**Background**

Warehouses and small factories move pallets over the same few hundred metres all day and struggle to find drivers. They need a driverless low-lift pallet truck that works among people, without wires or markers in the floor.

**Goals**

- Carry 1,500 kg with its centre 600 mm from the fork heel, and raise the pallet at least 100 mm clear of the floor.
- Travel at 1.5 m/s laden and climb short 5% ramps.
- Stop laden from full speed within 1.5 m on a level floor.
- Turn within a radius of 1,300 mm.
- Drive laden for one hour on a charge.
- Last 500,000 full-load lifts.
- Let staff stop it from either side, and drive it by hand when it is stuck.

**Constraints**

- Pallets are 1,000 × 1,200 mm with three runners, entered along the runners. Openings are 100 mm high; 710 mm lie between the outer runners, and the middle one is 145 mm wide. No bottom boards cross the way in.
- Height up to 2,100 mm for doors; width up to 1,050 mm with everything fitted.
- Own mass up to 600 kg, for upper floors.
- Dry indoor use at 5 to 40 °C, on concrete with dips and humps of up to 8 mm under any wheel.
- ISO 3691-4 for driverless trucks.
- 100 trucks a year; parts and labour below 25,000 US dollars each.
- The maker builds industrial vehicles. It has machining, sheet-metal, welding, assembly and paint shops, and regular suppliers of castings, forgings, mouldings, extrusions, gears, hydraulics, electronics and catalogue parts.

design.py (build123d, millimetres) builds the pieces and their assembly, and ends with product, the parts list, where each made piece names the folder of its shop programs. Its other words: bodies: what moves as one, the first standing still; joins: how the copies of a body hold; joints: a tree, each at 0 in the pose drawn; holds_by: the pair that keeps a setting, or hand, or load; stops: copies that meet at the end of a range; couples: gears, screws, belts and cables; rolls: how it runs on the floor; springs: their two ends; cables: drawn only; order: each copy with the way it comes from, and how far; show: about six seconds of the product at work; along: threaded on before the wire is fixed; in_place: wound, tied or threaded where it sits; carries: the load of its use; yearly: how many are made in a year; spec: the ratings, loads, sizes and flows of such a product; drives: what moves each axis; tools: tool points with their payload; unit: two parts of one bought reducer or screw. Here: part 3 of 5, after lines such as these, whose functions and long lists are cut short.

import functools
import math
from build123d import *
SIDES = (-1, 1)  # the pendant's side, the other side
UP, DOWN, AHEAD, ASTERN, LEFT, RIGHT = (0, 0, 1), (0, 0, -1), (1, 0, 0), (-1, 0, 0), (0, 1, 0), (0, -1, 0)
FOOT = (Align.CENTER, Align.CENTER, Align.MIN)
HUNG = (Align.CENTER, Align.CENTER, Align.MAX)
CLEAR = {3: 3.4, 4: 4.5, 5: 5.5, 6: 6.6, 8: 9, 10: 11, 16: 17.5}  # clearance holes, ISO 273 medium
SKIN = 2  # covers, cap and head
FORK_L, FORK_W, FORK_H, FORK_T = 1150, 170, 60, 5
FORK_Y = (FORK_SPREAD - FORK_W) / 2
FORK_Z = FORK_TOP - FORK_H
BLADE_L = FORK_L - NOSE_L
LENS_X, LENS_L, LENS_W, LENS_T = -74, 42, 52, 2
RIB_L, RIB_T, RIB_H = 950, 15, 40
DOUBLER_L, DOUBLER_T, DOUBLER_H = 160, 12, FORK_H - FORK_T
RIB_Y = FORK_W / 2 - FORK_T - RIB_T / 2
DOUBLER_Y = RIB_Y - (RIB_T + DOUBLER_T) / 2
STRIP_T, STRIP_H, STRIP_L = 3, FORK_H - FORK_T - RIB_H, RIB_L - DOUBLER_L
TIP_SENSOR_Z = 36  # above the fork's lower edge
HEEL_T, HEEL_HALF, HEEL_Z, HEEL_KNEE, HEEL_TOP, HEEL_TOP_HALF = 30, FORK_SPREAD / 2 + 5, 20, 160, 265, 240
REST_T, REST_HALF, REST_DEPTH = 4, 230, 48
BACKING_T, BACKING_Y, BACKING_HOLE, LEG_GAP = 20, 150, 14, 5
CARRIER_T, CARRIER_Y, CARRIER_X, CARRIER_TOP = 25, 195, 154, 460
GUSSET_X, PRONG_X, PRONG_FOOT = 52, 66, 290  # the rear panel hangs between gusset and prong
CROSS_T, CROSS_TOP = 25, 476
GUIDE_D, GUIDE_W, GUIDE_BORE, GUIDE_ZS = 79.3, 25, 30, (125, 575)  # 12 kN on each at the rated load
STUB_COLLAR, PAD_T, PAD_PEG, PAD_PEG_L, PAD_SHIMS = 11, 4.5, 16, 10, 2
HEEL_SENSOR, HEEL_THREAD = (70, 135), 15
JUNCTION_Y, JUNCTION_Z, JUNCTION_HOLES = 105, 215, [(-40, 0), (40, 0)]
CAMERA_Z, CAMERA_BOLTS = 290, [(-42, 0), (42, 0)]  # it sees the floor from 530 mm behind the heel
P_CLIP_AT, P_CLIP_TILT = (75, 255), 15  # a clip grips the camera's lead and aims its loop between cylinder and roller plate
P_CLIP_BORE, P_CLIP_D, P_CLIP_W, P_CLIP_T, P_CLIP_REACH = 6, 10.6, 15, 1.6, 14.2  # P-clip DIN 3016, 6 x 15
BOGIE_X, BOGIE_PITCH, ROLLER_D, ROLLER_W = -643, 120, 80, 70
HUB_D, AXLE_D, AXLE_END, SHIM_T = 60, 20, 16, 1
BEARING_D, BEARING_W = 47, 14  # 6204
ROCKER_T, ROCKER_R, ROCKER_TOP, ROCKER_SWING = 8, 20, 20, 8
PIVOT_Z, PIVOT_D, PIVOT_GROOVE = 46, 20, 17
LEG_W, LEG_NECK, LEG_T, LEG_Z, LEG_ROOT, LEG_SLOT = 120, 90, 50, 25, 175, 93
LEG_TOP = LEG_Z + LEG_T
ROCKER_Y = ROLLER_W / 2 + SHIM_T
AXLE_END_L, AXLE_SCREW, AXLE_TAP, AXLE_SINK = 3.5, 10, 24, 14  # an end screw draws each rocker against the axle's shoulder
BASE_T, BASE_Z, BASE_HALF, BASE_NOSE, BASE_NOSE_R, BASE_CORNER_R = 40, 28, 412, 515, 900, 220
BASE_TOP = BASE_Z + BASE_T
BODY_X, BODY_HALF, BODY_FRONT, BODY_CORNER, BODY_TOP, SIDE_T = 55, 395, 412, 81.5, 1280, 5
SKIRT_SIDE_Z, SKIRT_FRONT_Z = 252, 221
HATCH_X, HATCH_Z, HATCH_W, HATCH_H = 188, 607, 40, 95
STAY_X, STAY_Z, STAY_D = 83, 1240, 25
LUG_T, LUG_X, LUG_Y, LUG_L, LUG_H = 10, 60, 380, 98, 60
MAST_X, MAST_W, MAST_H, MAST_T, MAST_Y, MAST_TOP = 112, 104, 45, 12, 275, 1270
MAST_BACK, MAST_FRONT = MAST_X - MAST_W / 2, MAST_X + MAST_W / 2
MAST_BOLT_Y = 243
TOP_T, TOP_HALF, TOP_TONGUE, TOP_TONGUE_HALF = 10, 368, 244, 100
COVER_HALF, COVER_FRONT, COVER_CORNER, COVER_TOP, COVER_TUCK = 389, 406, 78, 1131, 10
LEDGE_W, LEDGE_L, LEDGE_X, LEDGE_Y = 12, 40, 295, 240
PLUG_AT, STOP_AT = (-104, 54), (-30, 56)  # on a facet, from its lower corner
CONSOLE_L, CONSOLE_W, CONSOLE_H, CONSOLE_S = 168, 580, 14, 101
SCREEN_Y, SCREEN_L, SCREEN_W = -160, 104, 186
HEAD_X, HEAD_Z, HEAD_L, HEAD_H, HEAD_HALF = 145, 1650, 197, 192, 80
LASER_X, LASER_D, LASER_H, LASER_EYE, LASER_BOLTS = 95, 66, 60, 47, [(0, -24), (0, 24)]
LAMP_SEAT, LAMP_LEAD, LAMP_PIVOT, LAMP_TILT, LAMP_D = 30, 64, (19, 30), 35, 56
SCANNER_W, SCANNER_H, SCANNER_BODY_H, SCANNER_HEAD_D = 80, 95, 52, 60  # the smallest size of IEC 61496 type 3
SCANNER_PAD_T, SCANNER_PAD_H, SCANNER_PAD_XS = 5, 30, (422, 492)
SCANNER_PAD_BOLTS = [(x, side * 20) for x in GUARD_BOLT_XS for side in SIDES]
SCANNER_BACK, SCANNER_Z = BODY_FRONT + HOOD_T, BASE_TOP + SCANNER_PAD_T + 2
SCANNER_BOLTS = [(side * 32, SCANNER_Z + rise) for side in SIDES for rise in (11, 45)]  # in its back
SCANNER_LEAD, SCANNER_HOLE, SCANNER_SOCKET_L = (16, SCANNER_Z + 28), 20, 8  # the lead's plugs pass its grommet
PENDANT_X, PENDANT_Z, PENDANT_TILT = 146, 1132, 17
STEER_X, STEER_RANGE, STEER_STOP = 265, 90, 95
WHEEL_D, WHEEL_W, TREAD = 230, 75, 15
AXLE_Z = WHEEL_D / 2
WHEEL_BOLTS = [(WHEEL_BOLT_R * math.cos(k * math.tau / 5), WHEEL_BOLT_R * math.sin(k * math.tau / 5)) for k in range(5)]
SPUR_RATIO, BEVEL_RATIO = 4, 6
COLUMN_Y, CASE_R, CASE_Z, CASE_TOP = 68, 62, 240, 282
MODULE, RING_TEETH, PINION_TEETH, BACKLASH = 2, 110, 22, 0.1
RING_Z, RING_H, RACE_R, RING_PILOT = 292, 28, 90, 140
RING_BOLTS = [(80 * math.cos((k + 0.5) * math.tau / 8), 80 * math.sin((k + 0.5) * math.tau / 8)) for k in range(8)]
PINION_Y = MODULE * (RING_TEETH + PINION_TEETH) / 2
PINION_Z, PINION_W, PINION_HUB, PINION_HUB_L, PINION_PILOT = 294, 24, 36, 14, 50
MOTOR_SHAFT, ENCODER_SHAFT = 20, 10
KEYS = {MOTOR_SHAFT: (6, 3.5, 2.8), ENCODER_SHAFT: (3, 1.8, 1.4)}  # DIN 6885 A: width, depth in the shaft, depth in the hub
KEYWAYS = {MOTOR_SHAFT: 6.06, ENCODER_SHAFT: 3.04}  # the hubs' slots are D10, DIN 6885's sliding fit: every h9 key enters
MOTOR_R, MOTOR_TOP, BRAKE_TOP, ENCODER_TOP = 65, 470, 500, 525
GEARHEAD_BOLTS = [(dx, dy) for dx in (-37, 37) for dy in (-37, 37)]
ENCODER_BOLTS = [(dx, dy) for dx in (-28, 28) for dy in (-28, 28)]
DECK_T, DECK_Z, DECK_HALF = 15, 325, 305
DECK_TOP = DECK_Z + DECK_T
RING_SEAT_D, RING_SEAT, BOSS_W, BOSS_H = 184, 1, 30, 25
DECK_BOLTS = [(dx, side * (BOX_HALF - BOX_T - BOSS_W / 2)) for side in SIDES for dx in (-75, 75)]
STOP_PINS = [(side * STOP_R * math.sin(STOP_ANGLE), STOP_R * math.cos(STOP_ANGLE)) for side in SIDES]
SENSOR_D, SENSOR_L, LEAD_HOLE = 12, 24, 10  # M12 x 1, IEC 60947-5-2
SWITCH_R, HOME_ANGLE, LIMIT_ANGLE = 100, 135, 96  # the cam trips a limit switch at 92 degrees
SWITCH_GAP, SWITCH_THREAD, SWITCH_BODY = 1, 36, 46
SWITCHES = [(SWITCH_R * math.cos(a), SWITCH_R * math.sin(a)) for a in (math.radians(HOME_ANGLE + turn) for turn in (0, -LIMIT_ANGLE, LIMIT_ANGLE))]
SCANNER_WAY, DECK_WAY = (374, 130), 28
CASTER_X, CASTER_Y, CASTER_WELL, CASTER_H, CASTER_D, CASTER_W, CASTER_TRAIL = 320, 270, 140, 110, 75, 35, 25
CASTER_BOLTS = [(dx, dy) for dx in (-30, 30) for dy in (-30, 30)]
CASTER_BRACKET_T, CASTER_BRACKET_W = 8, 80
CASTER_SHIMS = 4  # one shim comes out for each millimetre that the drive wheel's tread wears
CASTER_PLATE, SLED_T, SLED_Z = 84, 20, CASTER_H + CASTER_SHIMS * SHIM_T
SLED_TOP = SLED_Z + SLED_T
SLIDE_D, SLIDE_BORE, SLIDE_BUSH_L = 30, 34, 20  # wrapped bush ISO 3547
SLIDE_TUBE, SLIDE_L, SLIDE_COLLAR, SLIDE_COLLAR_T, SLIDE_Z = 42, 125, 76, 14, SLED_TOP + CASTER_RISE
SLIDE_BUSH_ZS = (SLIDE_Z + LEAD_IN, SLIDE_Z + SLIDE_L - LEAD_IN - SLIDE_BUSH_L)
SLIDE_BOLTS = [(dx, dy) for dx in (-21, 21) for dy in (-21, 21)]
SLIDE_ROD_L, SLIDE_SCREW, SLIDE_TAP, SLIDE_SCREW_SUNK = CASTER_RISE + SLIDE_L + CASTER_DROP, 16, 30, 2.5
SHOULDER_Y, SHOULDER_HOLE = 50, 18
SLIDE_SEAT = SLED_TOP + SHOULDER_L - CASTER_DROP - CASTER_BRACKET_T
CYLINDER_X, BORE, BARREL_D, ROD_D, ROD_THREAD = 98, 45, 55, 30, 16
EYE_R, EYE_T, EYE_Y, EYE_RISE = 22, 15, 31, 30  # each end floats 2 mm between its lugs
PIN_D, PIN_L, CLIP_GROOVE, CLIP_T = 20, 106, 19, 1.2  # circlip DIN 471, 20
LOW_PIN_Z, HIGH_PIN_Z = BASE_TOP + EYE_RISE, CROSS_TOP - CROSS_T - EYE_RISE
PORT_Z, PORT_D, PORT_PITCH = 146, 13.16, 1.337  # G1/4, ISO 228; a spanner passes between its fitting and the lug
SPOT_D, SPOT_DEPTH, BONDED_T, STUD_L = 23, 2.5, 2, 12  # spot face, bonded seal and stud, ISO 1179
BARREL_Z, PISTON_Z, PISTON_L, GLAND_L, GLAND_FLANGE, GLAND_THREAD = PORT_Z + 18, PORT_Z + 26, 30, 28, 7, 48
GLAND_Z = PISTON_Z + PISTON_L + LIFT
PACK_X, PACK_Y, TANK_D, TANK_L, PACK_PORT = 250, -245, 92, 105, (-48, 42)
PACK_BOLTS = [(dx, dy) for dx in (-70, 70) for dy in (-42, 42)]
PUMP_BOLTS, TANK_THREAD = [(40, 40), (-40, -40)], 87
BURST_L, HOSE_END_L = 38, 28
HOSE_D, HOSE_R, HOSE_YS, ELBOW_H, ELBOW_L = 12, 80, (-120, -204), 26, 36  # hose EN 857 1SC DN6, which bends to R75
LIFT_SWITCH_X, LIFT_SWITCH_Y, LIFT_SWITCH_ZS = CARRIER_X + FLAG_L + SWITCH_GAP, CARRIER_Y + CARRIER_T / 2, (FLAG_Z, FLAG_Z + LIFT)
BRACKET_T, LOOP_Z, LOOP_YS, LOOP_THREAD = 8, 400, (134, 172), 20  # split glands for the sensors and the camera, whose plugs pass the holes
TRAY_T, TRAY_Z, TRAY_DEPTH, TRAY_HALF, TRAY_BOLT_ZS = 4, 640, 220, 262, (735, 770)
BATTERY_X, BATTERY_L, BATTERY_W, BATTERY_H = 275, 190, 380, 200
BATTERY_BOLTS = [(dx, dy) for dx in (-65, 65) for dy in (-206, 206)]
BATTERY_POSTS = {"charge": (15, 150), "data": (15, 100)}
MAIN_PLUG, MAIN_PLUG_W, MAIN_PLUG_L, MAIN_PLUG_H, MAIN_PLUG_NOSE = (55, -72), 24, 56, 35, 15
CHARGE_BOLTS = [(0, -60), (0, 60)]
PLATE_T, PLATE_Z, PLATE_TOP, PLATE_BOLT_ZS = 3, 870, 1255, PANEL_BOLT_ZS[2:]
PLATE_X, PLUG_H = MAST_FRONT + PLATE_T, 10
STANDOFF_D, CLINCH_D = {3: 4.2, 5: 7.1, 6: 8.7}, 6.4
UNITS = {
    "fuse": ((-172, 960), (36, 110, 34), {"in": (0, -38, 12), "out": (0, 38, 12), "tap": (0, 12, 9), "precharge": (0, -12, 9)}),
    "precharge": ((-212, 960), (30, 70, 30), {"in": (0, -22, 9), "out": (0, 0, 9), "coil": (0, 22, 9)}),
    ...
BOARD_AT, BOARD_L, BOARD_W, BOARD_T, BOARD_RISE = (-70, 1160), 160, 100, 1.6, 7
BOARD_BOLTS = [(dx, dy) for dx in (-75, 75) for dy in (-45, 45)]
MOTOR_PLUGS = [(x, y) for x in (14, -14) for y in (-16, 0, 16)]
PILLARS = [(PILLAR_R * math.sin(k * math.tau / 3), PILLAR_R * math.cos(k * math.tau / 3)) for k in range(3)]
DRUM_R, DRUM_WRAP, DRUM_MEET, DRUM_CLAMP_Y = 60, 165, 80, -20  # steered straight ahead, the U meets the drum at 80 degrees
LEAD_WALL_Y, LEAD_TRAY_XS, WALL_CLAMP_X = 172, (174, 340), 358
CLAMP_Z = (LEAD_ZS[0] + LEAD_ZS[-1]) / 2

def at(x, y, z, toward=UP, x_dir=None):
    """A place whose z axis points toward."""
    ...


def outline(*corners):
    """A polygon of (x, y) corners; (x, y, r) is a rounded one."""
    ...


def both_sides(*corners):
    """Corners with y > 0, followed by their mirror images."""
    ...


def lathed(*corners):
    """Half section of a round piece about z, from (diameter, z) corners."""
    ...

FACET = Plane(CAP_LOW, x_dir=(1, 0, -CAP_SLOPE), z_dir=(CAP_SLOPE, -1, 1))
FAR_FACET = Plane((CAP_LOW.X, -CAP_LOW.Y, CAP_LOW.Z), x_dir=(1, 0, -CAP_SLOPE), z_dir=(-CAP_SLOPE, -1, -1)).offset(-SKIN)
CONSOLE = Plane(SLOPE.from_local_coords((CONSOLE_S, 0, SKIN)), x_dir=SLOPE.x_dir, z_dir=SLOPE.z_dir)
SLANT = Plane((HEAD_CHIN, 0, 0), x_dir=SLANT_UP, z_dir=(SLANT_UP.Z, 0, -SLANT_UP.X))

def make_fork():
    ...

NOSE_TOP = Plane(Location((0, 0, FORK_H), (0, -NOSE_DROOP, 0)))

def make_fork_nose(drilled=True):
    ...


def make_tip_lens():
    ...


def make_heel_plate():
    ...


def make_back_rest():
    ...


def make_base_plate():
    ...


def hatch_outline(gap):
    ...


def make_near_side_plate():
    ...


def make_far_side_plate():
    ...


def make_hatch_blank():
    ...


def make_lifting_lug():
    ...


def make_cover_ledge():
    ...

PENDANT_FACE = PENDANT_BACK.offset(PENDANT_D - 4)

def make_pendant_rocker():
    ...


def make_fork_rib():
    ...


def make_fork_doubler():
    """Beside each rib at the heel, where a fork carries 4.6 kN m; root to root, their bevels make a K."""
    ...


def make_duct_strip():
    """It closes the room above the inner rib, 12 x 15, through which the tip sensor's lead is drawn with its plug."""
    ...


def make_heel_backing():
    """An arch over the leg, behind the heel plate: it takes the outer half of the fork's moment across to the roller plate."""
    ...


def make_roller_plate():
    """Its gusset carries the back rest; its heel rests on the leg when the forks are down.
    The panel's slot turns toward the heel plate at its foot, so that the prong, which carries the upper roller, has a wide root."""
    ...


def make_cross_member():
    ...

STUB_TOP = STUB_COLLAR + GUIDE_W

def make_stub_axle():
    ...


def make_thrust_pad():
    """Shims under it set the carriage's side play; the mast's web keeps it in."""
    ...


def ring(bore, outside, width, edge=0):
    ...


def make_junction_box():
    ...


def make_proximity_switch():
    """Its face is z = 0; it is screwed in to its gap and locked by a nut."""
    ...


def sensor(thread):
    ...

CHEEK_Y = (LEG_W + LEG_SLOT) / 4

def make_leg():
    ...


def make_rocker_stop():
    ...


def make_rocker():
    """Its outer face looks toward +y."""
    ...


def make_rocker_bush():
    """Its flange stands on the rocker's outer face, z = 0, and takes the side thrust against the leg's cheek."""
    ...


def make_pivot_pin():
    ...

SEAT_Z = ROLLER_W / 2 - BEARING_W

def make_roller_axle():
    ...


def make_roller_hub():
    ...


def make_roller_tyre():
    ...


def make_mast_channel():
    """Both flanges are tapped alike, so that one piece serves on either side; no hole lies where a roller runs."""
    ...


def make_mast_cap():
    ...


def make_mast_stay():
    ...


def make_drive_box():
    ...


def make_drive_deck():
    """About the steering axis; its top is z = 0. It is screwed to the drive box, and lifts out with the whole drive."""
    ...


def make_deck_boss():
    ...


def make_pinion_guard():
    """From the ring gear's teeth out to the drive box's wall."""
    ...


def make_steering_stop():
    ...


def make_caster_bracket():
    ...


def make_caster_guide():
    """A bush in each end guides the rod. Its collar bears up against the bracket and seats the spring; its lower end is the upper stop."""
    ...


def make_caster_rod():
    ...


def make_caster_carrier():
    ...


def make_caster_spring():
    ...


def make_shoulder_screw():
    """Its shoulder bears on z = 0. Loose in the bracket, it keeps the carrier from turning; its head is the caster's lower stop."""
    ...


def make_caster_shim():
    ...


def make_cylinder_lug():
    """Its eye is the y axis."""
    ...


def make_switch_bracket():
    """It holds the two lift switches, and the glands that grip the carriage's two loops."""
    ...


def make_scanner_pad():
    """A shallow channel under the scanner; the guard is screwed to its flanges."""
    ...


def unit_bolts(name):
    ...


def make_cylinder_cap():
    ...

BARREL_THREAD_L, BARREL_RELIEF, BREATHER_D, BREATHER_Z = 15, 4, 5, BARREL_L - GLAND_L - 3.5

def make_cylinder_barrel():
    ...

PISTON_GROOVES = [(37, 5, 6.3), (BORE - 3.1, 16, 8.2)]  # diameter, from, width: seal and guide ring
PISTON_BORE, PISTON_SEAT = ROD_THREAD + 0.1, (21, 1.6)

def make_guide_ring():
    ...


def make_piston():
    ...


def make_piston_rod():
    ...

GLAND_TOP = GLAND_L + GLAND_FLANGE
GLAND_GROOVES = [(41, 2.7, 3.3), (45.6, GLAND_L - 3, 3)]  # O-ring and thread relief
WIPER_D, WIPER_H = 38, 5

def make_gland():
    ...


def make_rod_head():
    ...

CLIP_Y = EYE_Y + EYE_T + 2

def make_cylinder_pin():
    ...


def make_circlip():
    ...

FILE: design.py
def make_o_ring(bore, cord):
    with BuildPart() as o_ring:
        Torus((bore + cord) / 2, cord / 2)
    return o_ring.part


def make_breather():
    with BuildPart() as plug:
        Cylinder(BREATHER_D / 2, 4.5, align=HUNG)
        with BuildSketch():
            RegularPolygon(4, 6, major_radius=False)
        extrude(amount=3)
        Cylinder(3.5, 6, align=FOOT)
    return plug.part


def make_burst_valve():
    """Screwed straight into the cylinder's port, it shuts when the forks sink faster than 63 mm/s; its poppet is left undrawn."""
    with BuildPart() as valve:
        Cylinder(PORT_D / 2, STUD_L, align=HUNG)
        with BuildSketch():
            RegularPolygon(9.5, 6, major_radius=False)
        extrude(amount=BURST_L)
        Hole(3)
        with Locations((0, 0, BURST_L)):
            Hole(PORT_D / 2, 14)
    return valve.part


def make_hose_end():
    with BuildPart() as end:
        Cylinder(PORT_D / 2, STUD_L, align=HUNG)
        with BuildSketch():
            RegularPolygon(9.5, 6, major_radius=False)
        extrude(amount=8)
        Cylinder(8.5, HOSE_END_L, align=FOOT)
        Hole(3)
    return end.part


def make_hose_elbow():
    """Adjustable elbow: its stud is screwed in first, and the hose's end is turned toward +x and locked."""
    with BuildPart() as elbow:
        Cylinder(PORT_D / 2, STUD_L, align=HUNG)
        with BuildSketch():
            RegularPolygon(9.5, 6, major_radius=False)
        extrude(amount=8)
        Cylinder(9, ELBOW_H + 10, align=FOOT)
        with Locations(at(0, 0, ELBOW_H, AHEAD)):
            Cylinder(8, ELBOW_L, align=FOOT)
            Cylinder(2.5, ELBOW_L, align=FOOT, mode=Mode.SUBTRACT)
        with Locations((0, 0, -STUD_L)):
            Cylinder(3, STUD_L + ELBOW_H + 4, align=FOOT, mode=Mode.SUBTRACT)
    return elbow.part


def make_pack_manifold():
    """Foot, gear pump, valve block, lowering valve, relief valve and filler; the deck's top is z = 0."""
    with BuildPart() as block:
        Box(160, 110, 10, align=FOOT)
        Box(120, 110, 50, align=FOOT)
        Cylinder(TANK_THREAD / 2, 12, align=HUNG)
        Box(50, 42, 45, align=HUNG)
        Cylinder(6, TANK_L - 10, align=HUNG)
        with Locations((48, -42, 50)):
            Cylinder(10, 12, align=FOOT)
        with Locations(at(60, 0, 30, AHEAD)):
            Cylinder(17, 42, align=FOOT)
        with Locations((85, 0, 40)):
            Cylinder(6, 20, align=FOOT)
        with Locations(at(25, -55, 30, RIGHT)):
            Cylinder(9, 16, align=FOOT)
        with Locations(PACK_BOLTS):
            Hole(CLEAR[8] / 2)
        with Locations((*PACK_PORT, 50)):
            Hole(PORT_D / 2, 14)
        with Locations([(x, y, 50) for x, y in PUMP_BOLTS]):
            Hole(6 / 2, 16)
    return block.part


def make_pack_tank():
    with BuildPart() as tank:
        revolve(lathed((0, -TANK_L), (TANK_D, -TANK_L, 12), (TANK_D, 0), (TANK_THREAD, 0),
                       (TANK_THREAD, 2.5 - TANK_L, 9.5), (0, 2.5 - TANK_L)), Axis.Z)
    return tank.part


PUMP_POSTS, PUMP_TOP = {"plus": (20, 0), "minus": (-20, 0)}, 180


def make_pack_motor():
    with BuildPart() as motor:
        revolve(lathed((0, 50), (90, 50), (90, 62), (86, 62), (86, PUMP_TOP - 22), (90, PUMP_TOP - 22), (90, PUMP_TOP, 6), (0, PUMP_TOP)), Axis.Z)
        with BuildSketch(Plane.XY.offset(50)):
            SlotCenterPoint((0, 0), PUMP_BOLTS[0], 16)
            with Locations(PUMP_BOLTS):
                Circle(CLEAR[6] / 2, mode=Mode.SUBTRACT)
        extrude(amount=8)
        with Locations([(*post, PUMP_TOP) for post in PUMP_POSTS.values()]):
            Cylinder(6, PLUG_H, align=FOOT)
    return motor.part


# ---------------------------------------------------------------- drive unit and steering
def gear_outline(teeth):
    """Involute teeth of 20 degrees; one points along +x."""
    pitch = MODULE * teeth / 2
    base, root, tip = pitch * math.cos(math.radians(20)), pitch - 1.25 * MODULE, pitch + MODULE
    involute = lambda r: math.tan(math.acos(base / r)) - math.acos(base / r)
    half = lambda r: (math.pi * MODULE / 2 - BACKLASH) / (2 * pitch) + involute(pitch) - involute(max(r, base))
    spot = lambda r, angle: (r * math.cos(angle), r * math.sin(angle))
    start, sunk = max(base, root - 0.2), root - 0.5
    with BuildSketch() as tooth:
        with BuildLine():
            for side in SIDES:
                ThreePointArc(*[spot(r, side * half(r)) for r in (start, pitch, tip)])
                Line(spot(sunk, side * half(start)), spot(start, side * half(start)))
            Line(*[spot(tip, side * half(tip)) for side in SIDES])
            Line(*[spot(sunk, side * half(start)) for side in SIDES])
        make_face()
    with BuildSketch() as gear:
        Circle(root)
        with PolarLocations(0, teeth):
            add(tooth.sketch)
    return gear.sketch


def on_axle(*corners):
    """Half section about the wheel's axle, from (diameter, y) corners."""
    return Plane((0, 0, AXLE_Z), x_dir=UP, z_dir=ASTERN) * outline(*[(c[0] / 2, *c[1:]) for c in corners])


AXLE = Axis((0, 0, AXLE_Z), LEFT)
OUTPUT_BEARING_YS, COLUMN_BEARING_ZS, MOTOR_BEARING_ZS = (6, 83), (180, 232), (RING_Z + 2, MOTOR_TOP - 17)
SPUR_Z, SPUR_W = 250, 20


def make_gear_case():
    with BuildPart() as case:
        revolve(on_axle((0, -4), (84, -4), (84, 42), (2 * CASE_R, 42, 3), (2 * CASE_R, 90), (80, 106), (0, 106)), AXLE)
        with Locations((0, COLUMN_Y, AXLE_Z)):
            Cylinder(27, CASE_Z - AXLE_Z, align=FOOT)
        with BuildSketch(Plane.XY.offset(CASE_Z)):
            with Locations((0, COLUMN_Y)):
                Circle(CASE_R)
            Circle(48)
        extrude(amount=CASE_TOP - CASE_Z)
        with Locations((0, 0, CASE_TOP)):
            Cylinder(RACE_R + 14, RING_Z - CASE_TOP, align=FOOT)
        revolve(on_axle((0, -4), (62, -4), (62, 23), (50, 23), (50, 46), (112, 46), (112, 82), (62, 82), (62, 100), (0, 100)),
                AXLE, mode=Mode.SUBTRACT)
        with Locations((0, COLUMN_Y, AXLE_Z + 30)):
            Cylinder(13, SPUR_Z - AXLE_Z - 30, align=FOOT, mode=Mode.SUBTRACT)
        with Locations((0, COLUMN_Y, COLUMN_BEARING_ZS[0])):
            Cylinder(21, SPUR_Z - COLUMN_BEARING_ZS[0], align=FOOT, mode=Mode.SUBTRACT)
        with BuildSketch(Plane.XY.offset(SPUR_Z - 4)):
            with Locations((0, COLUMN_Y)):
                Circle(CASE_R - 5)
            Circle(22)
        extrude(amount=SPUR_W + 11, mode=Mode.SUBTRACT)
        with Locations((0, 0, SPUR_Z)):
            Cylinder(11, RING_Z - SPUR_Z, align=FOOT, mode=Mode.SUBTRACT)
    return case.part


def make_output_shaft():
    """With its wheel flange and crown wheel; the teeth are left undrawn."""
    with BuildPart() as shaft:
        revolve(on_axle((0, -24), (29.9, -24), (29.9, -18), (84, -18), (84, -6), (35, -6), (35, 6), (29.95, 6), (29.95, 47),
                        (105, 47), (105, 58.5), (72, 61), (72, 56), (44, 56), (44, 66), (29.95, 66), (29.95, 99), (0, 99)), AXLE)
        with Locations([at(u, -18, AXLE_Z + v, LEFT) for u, v in WHEEL_BOLTS]):
            Cylinder(10 / 2, 12, align=FOOT, mode=Mode.SUBTRACT)
    return shaft.part


def make_bevel_shaft():
    """Bevel pinion below, spur wheel above; the teeth are left undrawn."""
    wheel = 2 * COLUMN_Y * SPUR_RATIO / (SPUR_RATIO + 1) - 0.5
    with BuildPart() as shaft:
        revolve(lathed((0, AXLE_Z + 36), (12.5, AXLE_Z + 36), (17.5, AXLE_Z + 53), (19.95, AXLE_Z + 55),
                       (19.95, SPUR_Z), (wheel, SPUR_Z), (wheel, SPUR_Z + SPUR_W), (0, SPUR_Z + SPUR_W)), Axis.Z)
    return shaft.part


def make_motor_rotor():
    pinion = 2 * COLUMN_Y / (SPUR_RATIO + 1) - 0.5
    with BuildPart() as rotor:
        revolve(lathed((0, SPUR_Z), (pinion, SPUR_Z), (pinion, SPUR_Z + SPUR_W + 2), (19.95, SPUR_Z + SPUR_W + 2),
                       (19.95, 330), (70, 330), (70, 432), (19.95, 432), (19.95, MOTOR_TOP + 3),
                       (84, MOTOR_TOP + 3), (84, MOTOR_TOP + 8), (19.95, MOTOR_TOP + 8), (19.95, BRAKE_TOP),
                       (8, BRAKE_TOP), (8, BRAKE_TOP + 12), (0, BRAKE_TOP + 12)), Axis.Z)
    return rotor.part


def make_motor_housing():
    low, high = MOTOR_BEARING_ZS
    with BuildPart() as housing:
        revolve(lathed((42, RING_Z), (2 * MOTOR_R, RING_Z), (2 * MOTOR_R, MOTOR_TOP, 3), (24, MOTOR_TOP), (24, high + 12),
                       (42, high + 12), (42, high), (116, high), (116, low + 12), (42, low + 12)), Axis.Z)
        with BuildSketch(Plane.XY.offset(DECK_TOP + 15)):
            with PolarLocations(MOTOR_R, 18):
                Rectangle(7, 10)
        extrude(amount=95, mode=Mode.SUBTRACT)
    return housing.part


def make_motor_stator():
    with BuildPart() as stator:
        revolve(lathed((71, 330), (78, 330), (78, 312, 5), (108, 312, 5), (108, 330), (116, 330),
                       (116, 432), (108, 432), (108, 448, 5), (78, 448, 5), (78, 432), (71, 432)), Axis.Z)
    return stator.part


def make_motor_brake():
    with BuildPart() as brake:
        revolve(lathed((88, MOTOR_TOP), (104, MOTOR_TOP), (104, BRAKE_TOP, 2), (24, BRAKE_TOP), (24, MOTOR_TOP + 8.3), (88, MOTOR_TOP + 8.3)), Axis.Z)
        with Locations((MOTOR_R - 8, 0, BRAKE_TOP - 16)):  # hand release, for towing; it stands within the motor's outline
            Box(16, 12, 12, align=FOOT)
            Cylinder(4, 60, align=FOOT)
        with Locations([(x, y, BRAKE_TOP) for x, y in PILLARS]):
            Hole(5 / 2, 10)
    return brake.part


def make_motor_encoder():
    """The encoder's cap carries the motor's six sockets, close to the steering axis."""
    with BuildPart() as encoder:
        revolve(lathed((24, BRAKE_TOP), (76, BRAKE_TOP), (76, ENCODER_TOP, 4), (0, ENCODER_TOP),
                       (0, BRAKE_TOP + 14), (9, BRAKE_TOP + 14), (9, BRAKE_TOP + 2), (24, BRAKE_TOP + 2)), Axis.Z)
        with Locations([(x, y, ENCODER_TOP) for x, y in MOTOR_PLUGS]):
            Cylinder(6, PLUG_H, align=FOOT)
    return encoder.part


RACE_Z, RACE_TOP = RING_Z + 16, DECK_Z + RING_SEAT


def make_ring_gear():
    with BuildPart() as gear:
        extrude(Plane.XY.offset(RING_Z) * gear_outline(RING_TEETH), RING_H, dir=UP)
        with Locations(Location((0, 0, RING_Z + RING_H), (0, 0, HOME_ANGLE))), Locations((SWITCH_R, 0)):  # cam for the switches
            Box(SENSOR_D, SENSOR_D, DECK_Z - SWITCH_GAP - RING_Z - RING_H, align=FOOT)
        with Locations((0, 0, RING_Z)):
            Cylinder(RACE_R + 0.1, RING_H, align=FOOT, mode=Mode.SUBTRACT)
        with Locations((0, 0, RACE_Z)):
            Torus(RACE_R, 4, mode=Mode.SUBTRACT)
    return gear.part


def make_ring_race():
    """Inner race, with its row of balls as one bead."""
    with BuildPart() as race:
        revolve(lathed((134, RING_Z + 3), (2 * RACE_R, RING_Z + 3), (2 * RACE_R, RACE_TOP), (RING_PILOT - 0.1, RACE_TOP),
                       (RING_PILOT - 0.1, RACE_TOP + 3), (RING_PILOT - 2, RACE_TOP + 4), (134, RACE_TOP + 4)), Axis.Z)
        with Locations((0, 0, RACE_Z)):
            Torus(RACE_R, 3.9)
        with Locations([(x, y, RACE_TOP) for x, y in RING_BOLTS]):
            Hole(8 / 2, 20)
    return race.part


def make_wheel_rim():
    rim, half = WHEEL_D - 2 * TREAD, WHEEL_W / 2
    with BuildPart() as wheel:
        revolve(on_axle((30, -30), (rim - 16, -30), (rim - 12, -half), (rim, -half),
                        (rim, half), (rim - 12, half), (rim - 18, -18, 6), (30, -18)), AXLE)
        with Locations([at(u, -18, AXLE_Z + v, RIGHT) for u, v in WHEEL_BOLTS]):
            Cylinder(CLEAR[10] / 2, 12, align=FOOT, mode=Mode.SUBTRACT)
    return wheel.part


def make_wheel_tyre():
    rim, half = WHEEL_D - 2 * TREAD, WHEEL_W / 2
    with BuildPart() as tyre:
        revolve(on_axle((rim, -half), (WHEEL_D, -half, 6), (WHEEL_D, half, 6), (rim, half)), AXLE)
    return tyre.part


STEER_PLUGS, STEER_TOP = {"motor": (-14, 0, 16), "encoder": (14, 0, 13)}, 165
SHAFT_END = PINION_Z - DECK_TOP
PINION_L = PINION_W + PINION_HUB_L
SET_SCREW_Z = PINION_W + PINION_HUB_L / 2


def make_steering_motor():
    """Flange, planetary gearhead and servo; the deck's top is z = 0."""
    with BuildPart() as motor:
        with BuildSketch():
            RectangleRounded(90, 90, 8)
        extrude(amount=8)
        Cylinder(PINION_PILOT / 2 - 0.03, 5, align=HUNG)
        Cylinder(40, 70, align=FOOT)
        with BuildSketch(Plane.XY.offset(70)):
            RectangleRounded(60, 60, 7)
        extrude(amount=STEER_TOP - 70)
        for x, y, diameter in STEER_PLUGS.values():
            with Locations((x, y, STEER_TOP)):
                Cylinder(diameter / 2, PLUG_H, align=FOOT)
        with Locations(GEARHEAD_BOLTS):
            Hole(CLEAR[5] / 2)
        Cylinder(12.55, 40, mode=Mode.SUBTRACT)
    return motor.part


def keyed_shaft(d, collar):
    width, sunk, _ = KEYS[d]
    with BuildPart() as shaft:
        revolve(lathed((0, SHAFT_END), (d - 1, SHAFT_END), (d - 0.02, SHAFT_END + 0.5),
                       (d - 0.02, SHAFT_END + PINION_L), (collar, SHAFT_END + PINION_L), (collar, 19.9), (0, 19.9)), Axis.Z)
        with Locations((d / 2 - sunk, 0, SHAFT_END + 3)):  # its fitted key
            Box(width, width - 0.04, PINION_L - 4, align=(Align.MIN, Align.CENTER, Align.MIN))
    return shaft.part


def make_steering_shaft():
    return keyed_shaft(MOTOR_SHAFT, 25)


def pinion(bore):
    width, depth = KEYWAYS[bore], KEYS[bore][2]
    with BuildPart() as gear:
        extrude(gear_outline(PINION_TEETH), PINION_W, dir=UP)
        Cylinder(PINION_HUB / 2, PINION_L, align=FOOT)
        Hole(bore / 2)
        Box(bore / 2 + depth, width, PINION_L, align=(Align.MIN, Align.CENTER, Align.MIN), mode=Mode.SUBTRACT)
        with Locations(at(0, 0, SET_SCREW_Z, LEFT)):
            Cylinder(5 / 2, PINION_HUB, align=FOOT, mode=Mode.SUBTRACT)
    return gear.part


def make_steering_pinion():
    return pinion(MOTOR_SHAFT)


def make_encoder_pinion():
    return pinion(ENCODER_SHAFT)


ANGLE_TOP = 55


def make_angle_encoder():
    with BuildPart() as encoder:
        with BuildSketch():
            RectangleRounded(68, 68, 6)
        extrude(amount=6)
        Cylinder(PINION_PILOT / 2 - 0.03, 5, align=HUNG)
        Cylinder(29, ANGLE_TOP, align=FOOT)
        Cylinder(6.5, ANGLE_TOP + PLUG_H, align=FOOT)
        with Locations(ENCODER_BOLTS):
            Hole(CLEAR[5] / 2)
        Cylinder(7.05, 40, mode=Mode.SUBTRACT)
    return encoder.part


def make_encoder_shaft():
    return keyed_shaft(ENCODER_SHAFT, 14)


def make_caster_plate():
    with BuildPart() as plate:
        with BuildSketch(Plane.XY.offset(CASTER_H)):
            RectangleRounded(CASTER_PLATE, CASTER_PLATE, 8)
            with Locations(CASTER_BOLTS):
                Circle(CLEAR[8] / 2, mode=Mode.SUBTRACT)
        extrude(amount=-10)
        with Locations((0, 0, CASTER_H)):
            Cylinder(32, 16, align=HUNG)
            Cylinder(8, 24, align=HUNG)
    return plate.part


def make_caster_fork():
    crown = CASTER_H - 16.1
    with BuildPart() as fork:
        with Locations((0, 0, crown)):
            Cylinder(34, 8, align=HUNG)
        with BuildSketch(Plane.XZ):
            with Locations((-CASTER_TRAIL, CASTER_D / 2)):
                Circle(14)
            with Locations((0, crown - 4)):
                Rectangle(48, 6)
            make_hull()
        extrude(amount=CASTER_W / 2 + 5, both=True)
        with Locations((0, 0, crown - 8)):
            Box(120, CASTER_W + 1, CASTER_H, align=HUNG, mode=Mode.SUBTRACT)
        with Locations(at(-CASTER_TRAIL, 0, CASTER_D / 2, LEFT)):
            Cylinder(6, CASTER_W + 11)
        with Locations((0, 0, crown)):
            Cylinder(8.05, 8, align=HUNG, mode=Mode.SUBTRACT)
    return fork.part


def make_caster_wheel():
    with BuildPart() as wheel:
        revolve(lathed((12.1, -CASTER_W / 2), (CASTER_D, -CASTER_W / 2, 4), (CASTER_D, CASTER_W / 2, 4), (12.1, CASTER_W / 2)), Axis.Z)
    return wheel.part


# ---------------------------------------------------------------- electrical units and sensors
def make_unit(name):
    """A cased unit on its flange, which lies on z = 0; the wide ones have cooling grooves."""
    _, (width, height, depth), sockets = UNITS[name]
    with BuildPart() as unit:
        with BuildSketch():
            RectangleRounded(width, height + 30, 4)
            with Locations(unit_bolts(name)):
                Circle(CLEAR[5] / 2, mode=Mode.SUBTRACT)
        extrude(amount=3)
        Box(width, height, depth, align=FOOT)
        chamfer(unit.faces().sort_by(Axis.Z)[-1].edges(), 2)
        if width > 80:
            with Locations([(side * width / 2, 0, z) for side in SIDES for z in (10, 18, 26)]):
                Box(16, height, 4, mode=Mode.SUBTRACT)
        for u, v, diameter in sockets.values():
            with Locations((u, v, depth)):
                Cylinder(diameter / 2, PLUG_H, align=FOOT)
    return unit.part


def make_io_board():
    with BuildPart() as board:
        with BuildSketch():
            Rectangle(BOARD_L, BOARD_W)
            with Locations(BOARD_BOLTS):
                Circle(3.2 / 2, mode=Mode.SUBTRACT)
        extrude(amount=BOARD_T)
    return board.part


def make_battery():
    with BuildPart() as battery:
        with BuildSketch():
            RectangleRounded(BATTERY_L, BATTERY_W, 6)
        extrude(amount=BATTERY_H)
        chamfer(battery.faces().sort_by(Axis.Z)[-1].edges(), 2)
        Box(BATTERY_L - 20, BATTERY_W + 60, 4, align=FOOT)
        with Locations([(*post, BATTERY_H) for post in BATTERY_POSTS.values()]):
            Cylinder(9, PLUG_H, align=FOOT)
        with BuildSketch(Plane.YZ.offset(BATTERY_L / 2)):  # hand grips
            with Locations((0, BATTERY_H - 45)), GridLocations(220, 0, 2, 1):
                SlotOverall(100, 28)
        extrude(amount=-15, mode=Mode.SUBTRACT)
        with Locations(BATTERY_BOLTS):
            Hole(CLEAR[8] / 2)
        with Locations((*MAIN_PLUG, BATTERY_H)):
            add(plug_nose(), mode=Mode.SUBTRACT)
    return battery.part


def plug_nose(grip=0):
    """One cut corner keys it."""
    x, y = (MAIN_PLUG_W + grip) / 2 - 3, (MAIN_PLUG_L + grip) / 2 - 3
    with BuildPart() as nose:
        extrude(outline((-x, -y), (x, -y), (x, y - 6), (x - 6, y), (-x, y)), MAIN_PLUG_NOSE, dir=DOWN)
    return nose.part


def make_battery_plug():
    """Pulled by its handle, it parts both poles of the battery from the truck."""
    with BuildPart() as plug:
        Box(MAIN_PLUG_W, MAIN_PLUG_L, MAIN_PLUG_H, align=FOOT)
        add(plug_nose(grip=0.04))  # its sprung contacts hold it in
        with BuildSketch(Plane.XY.offset(MAIN_PLUG_H)), Locations((MAIN_PLUG_W, 0)):
            RectangleRounded(44, MAIN_PLUG_L, 8)
            RectangleRounded(22, MAIN_PLUG_L - 14, 5, mode=Mode.SUBTRACT)
        extrude(amount=-8)
    return plug.part


def make_charge_socket():
    """Its flange lies behind the side plate, at z = 0."""
    with BuildPart() as socket:
        extrude(hatch_outline(1), SIDE_T, dir=UP)
        Box(HATCH_W + 4, 140, 12, align=HUNG)
        Box(HATCH_W - 6, 70, 34, align=HUNG)
        with Locations([(0, v, SIDE_T) for v in (-6, 18)]):
            Hole(7, 22)
        with Locations(CHARGE_BOLTS):
            Hole(5 / 2)
    return socket.part


def make_navigation_laser():
    with BuildPart() as laser:
        revolve(lathed((0, -8), (13, -8), (13, 0), (LASER_D, 0), (LASER_D, LASER_EYE - 3),
                       (LASER_D - 22, LASER_EYE - 3), (LASER_D - 22, LASER_H, 15), (0, LASER_H)), Axis.Z)
        with Locations(LASER_BOLTS):
            Cylinder(4 / 2, 10, align=FOOT, mode=Mode.SUBTRACT)
    return laser.part


def make_pallet_camera():
    """Its face lies behind the back rest, at z = 0."""
    with BuildPart() as camera:
        Box(100, 28, 24, align=HUNG)
        with BuildSketch():
            SlotOverall(65, 19)
        extrude(amount=REST_T - 1)
        with Locations((0, 0, -24)):
            Cylinder(6, 6, align=HUNG)
        with Locations(CAMERA_BOLTS):
            Hole(4 / 2, 9)
    return camera.part


def make_safety_scanner():
    """Its back is x = 0. Its body stands within the guard, and its scan plane passes 12 mm above the rim."""
    half = SCANNER_W / 2
    with BuildPart() as scanner:
        extrude(Plane.XY.offset(SCANNER_Z) * outline(*both_sides((0, half, 3), (SCANNER_W, half, 15))), SCANNER_BODY_H, dir=UP)
        with Locations((half, 0, SCANNER_Z)):
            Cylinder(SCANNER_HEAD_D / 2, SCANNER_H, align=FOOT)
        fillet(scanner.edges().sort_by(Axis.Z)[-1], 4)
        with Locations(at(0, *SCANNER_LEAD, ASTERN)):
            Cylinder(5, SCANNER_SOCKET_L, align=FOOT)
        with Locations([at(0, y, z, ASTERN) for y, z in SCANNER_BOLTS]):
            Hole(5 / 2, 8)
    return scanner.part


def make_antenna():
    with BuildPart() as antenna:
        revolve(lathed((0, -TOP_T), (SENSOR_D, -TOP_T), (SENSOR_D, 0), (46, 0), (46, 13, 8), (0, 13)), Axis.Z)
    return antenna.part


# ---------------------------------------------------------------- standard parts
SCREW_HEADS = {3: (5.5, 2.5), 4: (7, 3), 5: (8.5, 4), 6: (10, 5), 8: (13, 6), 10: (16, 8), 16: (24, 14)}  # head, key


@functools.cache
def make_screw(standard, d, length):
    (head, key), cone = SCREW_HEADS[d], (2.24 if d < 16 else 2.1) * d
    crown = {"ISO4762": [(head, 0), (head, 0.9 * d), (0.9 * head, d)],
             "ISO7380": [(1.75 * d, 0), (1.75 * d, 0.1 * d), (1.5 * d, 0.3 * d), (0.8 * d, 0.55 * d)],
             "ISO10642": [(cone, 0)], "ISO4026": [(d, 0)], "ISO4017": [(d, 0)]}[standard]
    neck = (d - cone) / 2 if standard == "ISO10642" else 0
    top = crown[-1][1]
    with BuildPart() as screw:
        revolve(lathed(*dict.fromkeys([(0, -length), (d - 1, -length), (d, 0.5 - length), (d, neck), *crown, (0, top)])), Axis.Z)
        with BuildSketch(Plane.XY.offset(top)):
            RegularPolygon((head if standard == "ISO4017" else key if standard == "ISO4762" else d / 2) / 2, 6, major_radius=False)
        if standard == "ISO4017":
            extrude(amount=2 * d / 3)
        else:
            extrude(amount=-d / 2.5, mode=Mode.SUBTRACT)
    return screw.part


def make_lock_nut():
    with BuildPart() as nut:
        with BuildSketch():
            RegularPolygon(12, 6, major_radius=False)
        extrude(amount=14.8)
        Cylinder(11.3, 19.6, align=FOOT)
        Hole(ROD_THREAD / 2)
    return nut.part


def make_cable_gland():
    """Its two halves close round the lead, once the plug has passed the hole; they are drawn as one."""
    with BuildPart() as gland:
        revolve(lathed((0, -8), (LOOP_THREAD, -8), (LOOP_THREAD, 0), (23, 0), (23, 22, 3.5), (0, 22)), Axis.Z)
        with BuildSketch():
            RegularPolygon(12, 6, major_radius=False)
        extrude(amount=6)
        Hole(3.1)
    return gland.part


def make_cable_clip():
    """Its screw stands on the z axis, and the lead runs along x. Band and rubber lining are drawn as one."""
    with BuildPart() as clip:
        with BuildSketch():
            Circle(P_CLIP_W / 2)
            Rectangle(P_CLIP_W, P_CLIP_REACH, align=(Align.CENTER, Align.MIN))
            Circle(CLEAR[6] / 2, mode=Mode.SUBTRACT)
        extrude(amount=P_CLIP_T)
        with BuildSketch(Plane.YZ), Locations((P_CLIP_REACH, P_CLIP_D / 2)):
            Circle(P_CLIP_D / 2)
            Circle(P_CLIP_BORE / 2, mode=Mode.SUBTRACT)
        extrude(amount=P_CLIP_W / 2, both=True)
    return clip.part


def make_grommet(bore, hole, thickness):
    """The wall's outer face is z = 0."""
    with BuildPart() as grommet:
        revolve(lathed((bore, 1.5), (hole + 3, 1.5), (hole + 3, 0), (hole, 0), (hole, -thickness),
                       (hole + 1.8, -thickness), (hole, -thickness - 2), (bore, -thickness - 2)), Axis.Z)
    return grommet.part


@functools.cache
def make_clinch_nut():
    d, body, height = 5, 8.7, 2
    with BuildPart() as nut:
        revolve(lathed((d, -0.9), (CLINCH_D, -0.9), (CLINCH_D, 0), (body, 0), (body, height), (d, height)), Axis.Z)
    return nut.part


def make_hex_nut(d, flats, height, pilot=0):
    with BuildPart() as nut:
        with BuildSketch():
            RegularPolygon(flats / 2, 6, major_radius=False)
        extrude(amount=height)
        if pilot:
            Cylinder(pilot / 2, 0.8, align=HUNG)
        Hole(d / 2)
    return nut.part


# ---------------------------------------------------------------- where things stand
DATUM = Location()
STEER = Location((STEER_X, 0, 0))
ON_DECK = Location((STEER_X, 0, DECK_TOP))
PACK = Location((PACK_X, PACK_Y, DECK_TOP))
HEAD = Location((HEAD_X, 0, HEAD_Z))
YOKE = HEAD * Location(SLANT) * Location((LAMP_SEAT, 0, 0))
LAMP = Location((YOKE * Location((LAMP_PIVOT[0], 0, LAMP_PIVOT[1]))).position, (0, LAMP_TILT, 0))
CAMERA = at(REST_T, 0, CAMERA_Z, ASTERN, LEFT)
P_CLIP = at(HEEL_T, *P_CLIP_AT, AHEAD, LEFT) * Rotation(0, 0, P_CLIP_TILT)
PENDANT = Location((PENDANT_X, -BODY_HALF, PENDANT_Z))
PENDANT_PANEL = PENDANT * Location(PENDANT_FACE)
SCREEN = Location(CONSOLE.offset(CONSOLE_H)) * Location((0, SCREEN_Y))
JUNCTION = at(HEEL_T, JUNCTION_Y, JUNCTION_Z, AHEAD, LEFT)
BATTERY = Location((BATTERY_X, 0, TRAY_Z + TRAY_T))
CHARGE = at(HATCH_X, BODY_HALF - SIDE_T, HATCH_Z, LEFT, ASTERN)
BOARD = at(PLATE_X + BOARD_RISE, *BOARD_AT, AHEAD, LEFT)
NOSES = [Location((-BLADE_L, side * FORK_Y, FORK_Z)) for side in SIDES]
TIP_SENSOR_X, TIP_THREAD = -FORK_L + FORK_T + 1.5, 6
ROLLERS = [(BOGIE_X + end * BOGIE_PITCH / 2, side * FORK_Y, ROLLER_D / 2) for side in SIDES for end in SIDES]
BEARINGS = [at(x, y + side * SEAT_Z, z, (0, side, 0)) for x, y, z in ROLLERS for side in SIDES]
GUIDES = [at(MAST_X, side * (CARRIER_Y + CARRIER_T), z, (0, side, 0)) for side in SIDES for z in GUIDE_ZS]
CASTERS = [Location((CASTER_X, side * CASTER_Y, 0)) for side in SIDES]
PINIONS = [STEER * Location((0, side * PINION_Y, 0), (0, 0, -side * 90)) for side in SIDES]
LEAD_CLAMPS = [at(WALL_CLAMP_X, LEAD_WALL_Y, CLAMP_Z, RIGHT, UP), at(STEER_X + DRUM_R, DRUM_CLAMP_Y, CLAMP_Z, AHEAD, UP)]
LEDGES = [place for side in SIDES for place in (
    Location((LEDGE_X, side * (BODY_HALF - SIDE_T - LEDGE_W / 2), SKIRT_SIDE_Z - COVER_TUCK)),
    Location((BODY_FRONT - SIDE_T - LEDGE_W / 2, side * LEDGE_Y, SKIRT_FRONT_Z - COVER_TUCK), (0, 0, 90)))]
ROCKER_FACE = ROCKER_Y + ROCKER_T
AXLE_SCREWS = [at(BOGIE_X + end * BOGIE_PITCH / 2, side * FORK_Y + edge * ROCKER_FACE, ROLLER_D / 2, (0, edge, 0))
               for side in SIDES for edge in SIDES for end in SIDES]
PIN_ZS = (LOW_PIN_Z, HIGH_PIN_Z)
PACK_OUTLET = Vector(PACK_X + PACK_PORT[0], PACK_Y + PACK_PORT[1], DECK_TOP + 50)
CYLINDER_PORT = at(CYLINDER_X, SPOT_DEPTH - BARREL_D / 2, PORT_Z, RIGHT, AHEAD)
VALVE_PORT = CYLINDER_PORT * Location((0, 0, BONDED_T + BURST_L))
PUMP_PORT = at(*PACK_OUTLET, UP, Vector(CYLINDER_X, HOSE_YS[0], PACK_OUTLET.Z) - PACK_OUTLET)
LOOP_GRIPS = [at(MAST_FRONT + BRACKET_T, y, LOOP_Z, AHEAD) for y in LOOP_YS]

LIFT_SWITCHES = [at(LIFT_SWITCH_X, LIFT_SWITCH_Y, z, AHEAD) for z in LIFT_SWITCH_ZS]
STRIP_Y = FORK_Y - RIB_Y + (RIB_T - STRIP_T) / 2
FLIP = Rotation(180, 0, 0)


def on_facet(side, spot):
    return Location(FACET) * Location((*spot, SKIN)) if side < 0 else Location(FAR_FACET) * Location((*spot, 0), (180, 0, 0))


def on_axis(z):
    return Location((CYLINDER_X, 0, z))


def on_plate(name):
    return at(PLATE_X, *UNITS[name][0], AHEAD, LEFT)


def on_mast(x, heights, toward=AHEAD):
    return [at(x, side * MAST_BOLT_Y, z, toward) for side in SIDES for z in heights]


def spread(place, spots, z=0):
    return [place * Location((u, v, z)) for u, v in spots]


PANEL_SWITCHES = [on_facet(-1, STOP_AT), on_facet(1, STOP_AT), on_facet(1, PLUG_AT), on_facet(-1, PLUG_AT)]  # two stops, key, pendant
PLATE_SCREWS = [*on_mast(PLATE_X, PLATE_BOLT_ZS), *spread(JUNCTION, JUNCTION_HOLES, 3), P_CLIP * Location((0, 0, P_CLIP_T))]

if __name__ == "__main__":
    pendant_rocker, limit_switch = make_pendant_rocker(), make_proximity_switch()
    switch_nuts = spread(ON_DECK, SWITCHES) + [at(MAST_FRONT + BRACKET_T, LIFT_SWITCH_Y, z, AHEAD) for z in LIFT_SWITCH_ZS]
    assembly = Compound(children=[
        Location((0, 0, BASE_Z)) * make_base_plate(),  # Base plate
        *[Location((0, side * FORK_Y, LEG_Z)) * make_leg() for side in SIDES],  # Leg
        *[Location((BOGIE_X, side * FORK_Y, LEG_TOP)) * make_rocker_stop() for side in SIDES],  # Rocker stop
        *[Location((MAST_X, side * MAST_Y, LEG_TOP), (0, 0, 90 + 90 * side)) * make_mast_channel() for side in SIDES],  # Mast channel
        *[Location((MAST_X, side * MAST_Y, MAST_TOP), (0, 0, 90 - 90 * side)) * make_mast_cap() for side in SIDES],  # Mast cap
        *[at(STAY_X, side * MAST_Y, STAY_Z, (0, side, 0)) * make_mast_stay() for side in SIDES],  # Mast stay
        DATUM * make_near_side_plate(),  # Near side plate
        DATUM * make_far_side_plate(),  # Far side plate
        at(HATCH_X, SIDE_T - BODY_HALF, HATCH_Z, RIGHT, AHEAD) * make_hatch_blank(),  # Hatch blank
        *[at(LUG_X, side * LUG_Y + LUG_T / 2, MAST_TOP, RIGHT, AHEAD) * make_lifting_lug() for side in SIDES],  # Lifting lug
        Location((0, 0, BASE_TOP)) * make_drive_box(),  # Drive box
        *[place * make_deck_boss() for place in spread(STEER, DECK_BOLTS, DECK_Z)],  # Deck boss
        *[place * make_cover_ledge() for place in LEDGES],  # Cover ledge
        ON_DECK * make_drive_deck(),  # Drive deck
        *[place * make_screw("ISO4762", 10, 35) for place in spread(ON_DECK, DECK_BOLTS)],  # Deck screw
        *[place * make_steering_stop() for place in spread(ON_DECK, STOP_PINS)],  # Steering stop
        *[STEER * Rotation(0, 0, turn) * make_pinion_guard() for turn in (0, 180)],  # Pinion guard
        *[place * Location((0, 0, BASE_TOP)) * make_caster_bracket() for place in CASTERS],  # Caster bracket
        *[Location((CYLINDER_X, side * (EYE_Y + EYE_T / 2), z), (turn, 0, 0)) * make_cylinder_lug() for z, turn in zip(PIN_ZS, (0, 180)) for side in SIDES],  # Cylinder lug
        Location((MAST_FRONT, 0, 0)) * make_switch_bracket(),  # Switch bracket
        DATUM * make_scanner_pad(),  # Scanner pad
        *[place * make_screw("ISO10642", 6, 16) for place in spread(DATUM, SCANNER_PAD_BOLTS, BASE_TOP + SCANNER_PAD_T)],  # Pad screw
        *[Location((0, side * FORK_Y, FORK_Z)) * make_fork() for side in SIDES],  # Fork
        *[Location((0, side * FORK_Y + edge * RIB_Y, FORK_Z + RIB_H / 2), (90 - 90 * edge, 0, 0)) * make_fork_rib() for side in SIDES for edge in SIDES],  # Fork rib
        *[Location((0, side * FORK_Y + edge * DOUBLER_Y, FORK_Z + DOUBLER_H / 2), (90 + 90 * edge, 0, 0)) * make_fork_doubler() for side in SIDES for edge in SIDES],  # Fork doubler
        *[Location((-RIB_L, side * STRIP_Y, FORK_Z + RIB_H)) * make_duct_strip() for side in SIDES],  # Duct strip
        *[place * make_fork_nose() for place in NOSES],  # Fork nose
        *[place * Location(NOSE_TOP.offset(-LENS_T)) * make_tip_lens() for place in NOSES],  # Tip lens
        *[at(TIP_SENSOR_X, side * FORK_Y, FORK_Z + TIP_SENSOR_Z, AHEAD) * sensor(TIP_THREAD) for side in SIDES],  # Tip sensor
        DATUM * make_heel_plate(),  # Heel plate
        *[Location((HEEL_T + BACKING_T / 2, 0, 0), (0, 0, 90 - 90 * side)) * make_heel_backing() for side in SIDES],  # Heel backing
        DATUM * make_back_rest(),  # Back rest
        *[Location((0, side * (CARRIER_Y + CARRIER_T / 2), 0)) * make_roller_plate() for side in SIDES],  # Roller plate
        Location((PRONG_X, 0, CROSS_TOP)) * make_cross_member(),  # Cross member
        *[place * make_stub_axle() for place in GUIDES],  # Stub axle
        *[place * Location((0, 0, STUB_COLLAR)) * ring(GUIDE_BORE, 45, GUIDE_W) for place in GUIDES],  # Guide inner ring
        *[place * Location((0, 0, STUB_COLLAR)) * ring(45.1, GUIDE_D, GUIDE_W, 2) for place in GUIDES],  # Guide roller
        *[place * Location((0, 0, STUB_TOP + k * SHIM_T)) * ring(17, 24, SHIM_T) for place in GUIDES for k in range(PAD_SHIMS)],  # Pad shim
        *[place * Location((0, 0, STUB_TOP + PAD_SHIMS * SHIM_T)) * make_thrust_pad() for place in GUIDES],  # Thrust pad
        at(HEEL_T, *HEEL_SENSOR, AHEAD) * sensor(HEEL_THREAD),  # Heel sensor
        JUNCTION * make_junction_box(),  # Junction box
        *[at(*place, LEFT) * make_roller_hub() for place in ROLLERS],  # Roller hub
        *[at(*place, LEFT) * make_roller_tyre() for place in ROLLERS],  # Roller tyre
        *[at(*place, LEFT) * make_roller_axle() for place in ROLLERS],  # Roller axle
        *[place * ring(AXLE_D, 28.6, BEARING_W) for place in BEARINGS],  # Bearing inner ring
        *[place * ring(28.7, BEARING_D, BEARING_W, 0.3) for place in BEARINGS],  # Bearing outer ring
        *[place * Location((0, 0, BEARING_W)) * ring(AXLE_D + 0.1, 28, SHIM_T) for place in BEARINGS],  # Shim ring
        *[Location((BOGIE_X, side * FORK_Y + edge * (ROCKER_Y + ROCKER_T / 2), PIVOT_Z), 90 - 90 * edge) * make_rocker() for side in SIDES for edge in SIDES],  # Rocker
        *[at(BOGIE_X, side * FORK_Y + edge * ROCKER_FACE, PIVOT_Z, (0, edge, 0)) * make_rocker_bush() for side in SIDES for edge in SIDES],  # Rocker bush
        *[place * make_screw("ISO10642", AXLE_SCREW, 25) for place in AXLE_SCREWS],  # Axle screw
        *[at(BOGIE_X, side * FORK_Y, PIVOT_Z, LEFT) * make_pivot_pin() for side in SIDES],  # Pivot pin
        *[Location((BOGIE_X, side * FORK_Y + CHEEK_Y, PIVOT_Z + PIVOT_GROOVE / 2 + 16)) * make_screw("ISO4026", 6, 16) for side in SIDES],  # Pivot set screw
        *[place * Location((0, 0, SLIDE_Z)) * make_caster_guide() for place in CASTERS],  # Caster guide
        *[place * Location((0, 0, z)) * ring(SLIDE_D + 0.07, SLIDE_BORE + 0.05, SLIDE_BUSH_L, 0.5) for place in CASTERS for z in SLIDE_BUSH_ZS],  # Caster bush
        *[spot * make_screw("ISO4762", 8, 20) for place in CASTERS for spot in spread(place, SLIDE_BOLTS, SLIDE_SEAT + CASTER_BRACKET_T)],  # Guide screw
        *[place * Location((0, 0, SLED_TOP)) * make_caster_spring() for place in CASTERS],  # Caster spring
        *[place * Location((0, 0, SLED_Z)) * make_caster_carrier() for place in CASTERS],  # Caster carrier
        *[place * Location((0, 0, SLED_TOP)) * make_caster_rod() for place in CASTERS],  # Caster rod
        *[place * at(0, 0, SLED_Z + SLIDE_SCREW_SUNK, DOWN) * make_screw("ISO10642", SLIDE_SCREW, 40) for place in CASTERS],  # Rod screw
        *[place * Location((0, SHOULDER_Y, SLED_TOP)) * make_shoulder_screw() for place in CASTERS],  # Shoulder screw
        *[place * Location((0, 0, CASTER_H + k * SHIM_T)) * make_caster_shim() for place in CASTERS for k in range(CASTER_SHIMS)],  # Caster shim
        *[place * make_caster_plate() for place in CASTERS],  # Caster plate
        *[place * make_caster_fork() for place in CASTERS],  # Caster fork
        *[place * at(-CASTER_TRAIL, 0, CASTER_D / 2, LEFT) * make_caster_wheel() for place in CASTERS],  # Caster wheel
        *[spot * FLIP * make_screw("ISO4762", 8, 30) for place in CASTERS for spot in spread(place, CASTER_BOLTS, CASTER_H - 10)],  # Caster screw
        STEER * make_gear_case(),  # Gear case
        STEER * make_output_shaft(),  # Output shaft
        *[at(STEER_X, y, AXLE_Z, LEFT) * ring(30, 62, 17, 0.5) for y in OUTPUT_BEARING_YS],  # Tapered bearing
        at(STEER_X, -3, AXLE_Z, LEFT) * ring(35.05, 62, 8),  # Oil seal
        STEER * Location((0, COLUMN_Y, 0)) * make_bevel_shaft(),  # Bevel shaft
        *[Location((STEER_X, y, z)) * ring(20, 42, 12, 0.5) for y, heights in ((COLUMN_Y, COLUMN_BEARING_ZS), (0, MOTOR_BEARING_ZS)) for z in heights],  # Ball bearing
        STEER * make_motor_housing(),  # Motor housing
        STEER * make_motor_stator(),  # Motor stator
        STEER * make_motor_rotor(),  # Motor rotor
        STEER * make_motor_brake(),  # Motor brake
        STEER * make_motor_encoder(),  # Motor encoder
        STEER * make_ring_gear(),  # Ring gear
        STEER * make_ring_race(),  # Ring race
        STEER * make_wheel_rim(),  # Wheel rim
        STEER * make_wheel_tyre(),  # Wheel tyre
        *[at(STEER_X + u, -30, AXLE_Z + v, RIGHT) * make_screw("ISO4762", 10, 25) for u, v in WHEEL_BOLTS],  # Wheel screw
        *[place * make_screw("ISO4762", 8, 30) for place in spread(ON_DECK, RING_BOLTS)],  # Ring screw
        ON_DECK * Location((0, PINION_Y, 0)) * make_steering_motor(),  # Steering motor
        PINIONS[1] * Location((0, 0, DECK_TOP)) * make_steering_shaft(),  # Steering shaft
        PINIONS[1] * Location((0, 0, PINION_Z)) * make_steering_pinion(),  # Steering pinion
        ON_DECK * Location((0, -PINION_Y, 0)) * make_angle_encoder(),  # Angle encoder
        PINIONS[0] * Location((0, 0, DECK_TOP)) * make_encoder_shaft(),  # Encoder shaft
        PINIONS[0] * Location((0, 0, PINION_Z)) * make_encoder_pinion(),  # Encoder pinion
        *[place * at(0, (d - 0.02) / 2 + 10, PINION_Z + SET_SCREW_Z, LEFT) * make_screw("ISO4026", 5, 10) for place, d in zip(PINIONS, (ENCODER_SHAFT, MOTOR_SHAFT))],  # Pinion set screw
        *[place * make_screw("ISO4762", 5, 20) for place in spread(ON_DECK * Location((0, PINION_Y)), GEARHEAD_BOLTS, 8) + spread(ON_DECK * Location((0, -PINION_Y)), ENCODER_BOLTS, 6)],  # Steering screw
        *[place * limit_switch for place in spread(ON_DECK, SWITCHES, -DECK_T) + LIFT_SWITCHES],  # Proximity switch
        *[place * make_hex_nut(SENSOR_D, 18, 6) for place in switch_nuts],  # Switch nut
        Location((*SCANNER_WAY, DECK_TOP)) * make_grommet(13, DECK_WAY, DECK_T),  # Deck grommet
        on_axis(LOW_PIN_Z) * make_cylinder_cap(),  # Cylinder cap
        on_axis(BARREL_Z) * make_cylinder_barrel(),  # Cylinder barrel
        on_axis(PISTON_Z) * make_piston(),  # Piston
        on_axis(PISTON_Z + PISTON_GROOVES[0][1] + 0.4) * ring(PISTON_GROOVES[0][0] - 0.4, BORE + 0.8, 5.5),  # Piston seal
        on_axis(PISTON_Z + PISTON_GROOVES[1][1] + 0.1) * make_guide_ring(),  # Guide ring
        on_axis(PISTON_Z + PISTON_L - PISTON_SEAT[1] / 2) * make_o_ring(16, 2),  # Piston O-ring
        on_axis(PISTON_Z) * FLIP * make_lock_nut(),  # Piston nut
        on_axis(PISTON_Z + PISTON_L) * make_piston_rod(),  # Piston rod
        on_axis(GLAND_Z) * make_gland(),  # Gland
        on_axis(GLAND_Z + GLAND_GROOVES[0][1] + GLAND_GROOVES[0][2] / 2) * make_o_ring(GLAND_GROOVES[0][0], 2.5),  # Gland O-ring
        on_axis(GLAND_Z + GLAND_TOP - WIPER_H) * ring(ROD_D, WIPER_D, WIPER_H + 2),  # Wiper
        on_axis(HIGH_PIN_Z) * make_rod_head(),  # Rod head
        *[at(CYLINDER_X, 0, z, LEFT) * make_cylinder_pin() for z in PIN_ZS],  # Cylinder pin
        *[at(CYLINDER_X, side * (CLIP_Y + 0.05), z, (0, side, 0), AHEAD) * make_circlip() for z in PIN_ZS for side in SIDES],  # Circlip
        *[at(CYLINDER_X + end * ((PIN_D - 0.06) / 2 + 16), 0, z, (end, 0, 0)) * make_screw("ISO4026", 6, 16) for end, z in zip(SIDES, PIN_ZS)],  # Pin set screw
        at(CYLINDER_X, BARREL_D / 2, BARREL_Z + BREATHER_Z, LEFT) * make_breather(),  # Breather
        *[place * ring(13.7, 20.6, BONDED_T) for place in (CYLINDER_PORT, VALVE_PORT, PUMP_PORT)],  # Bonded seal
        CYLINDER_PORT * Location((0, 0, BONDED_T)) * make_burst_valve(),  # Burst valve
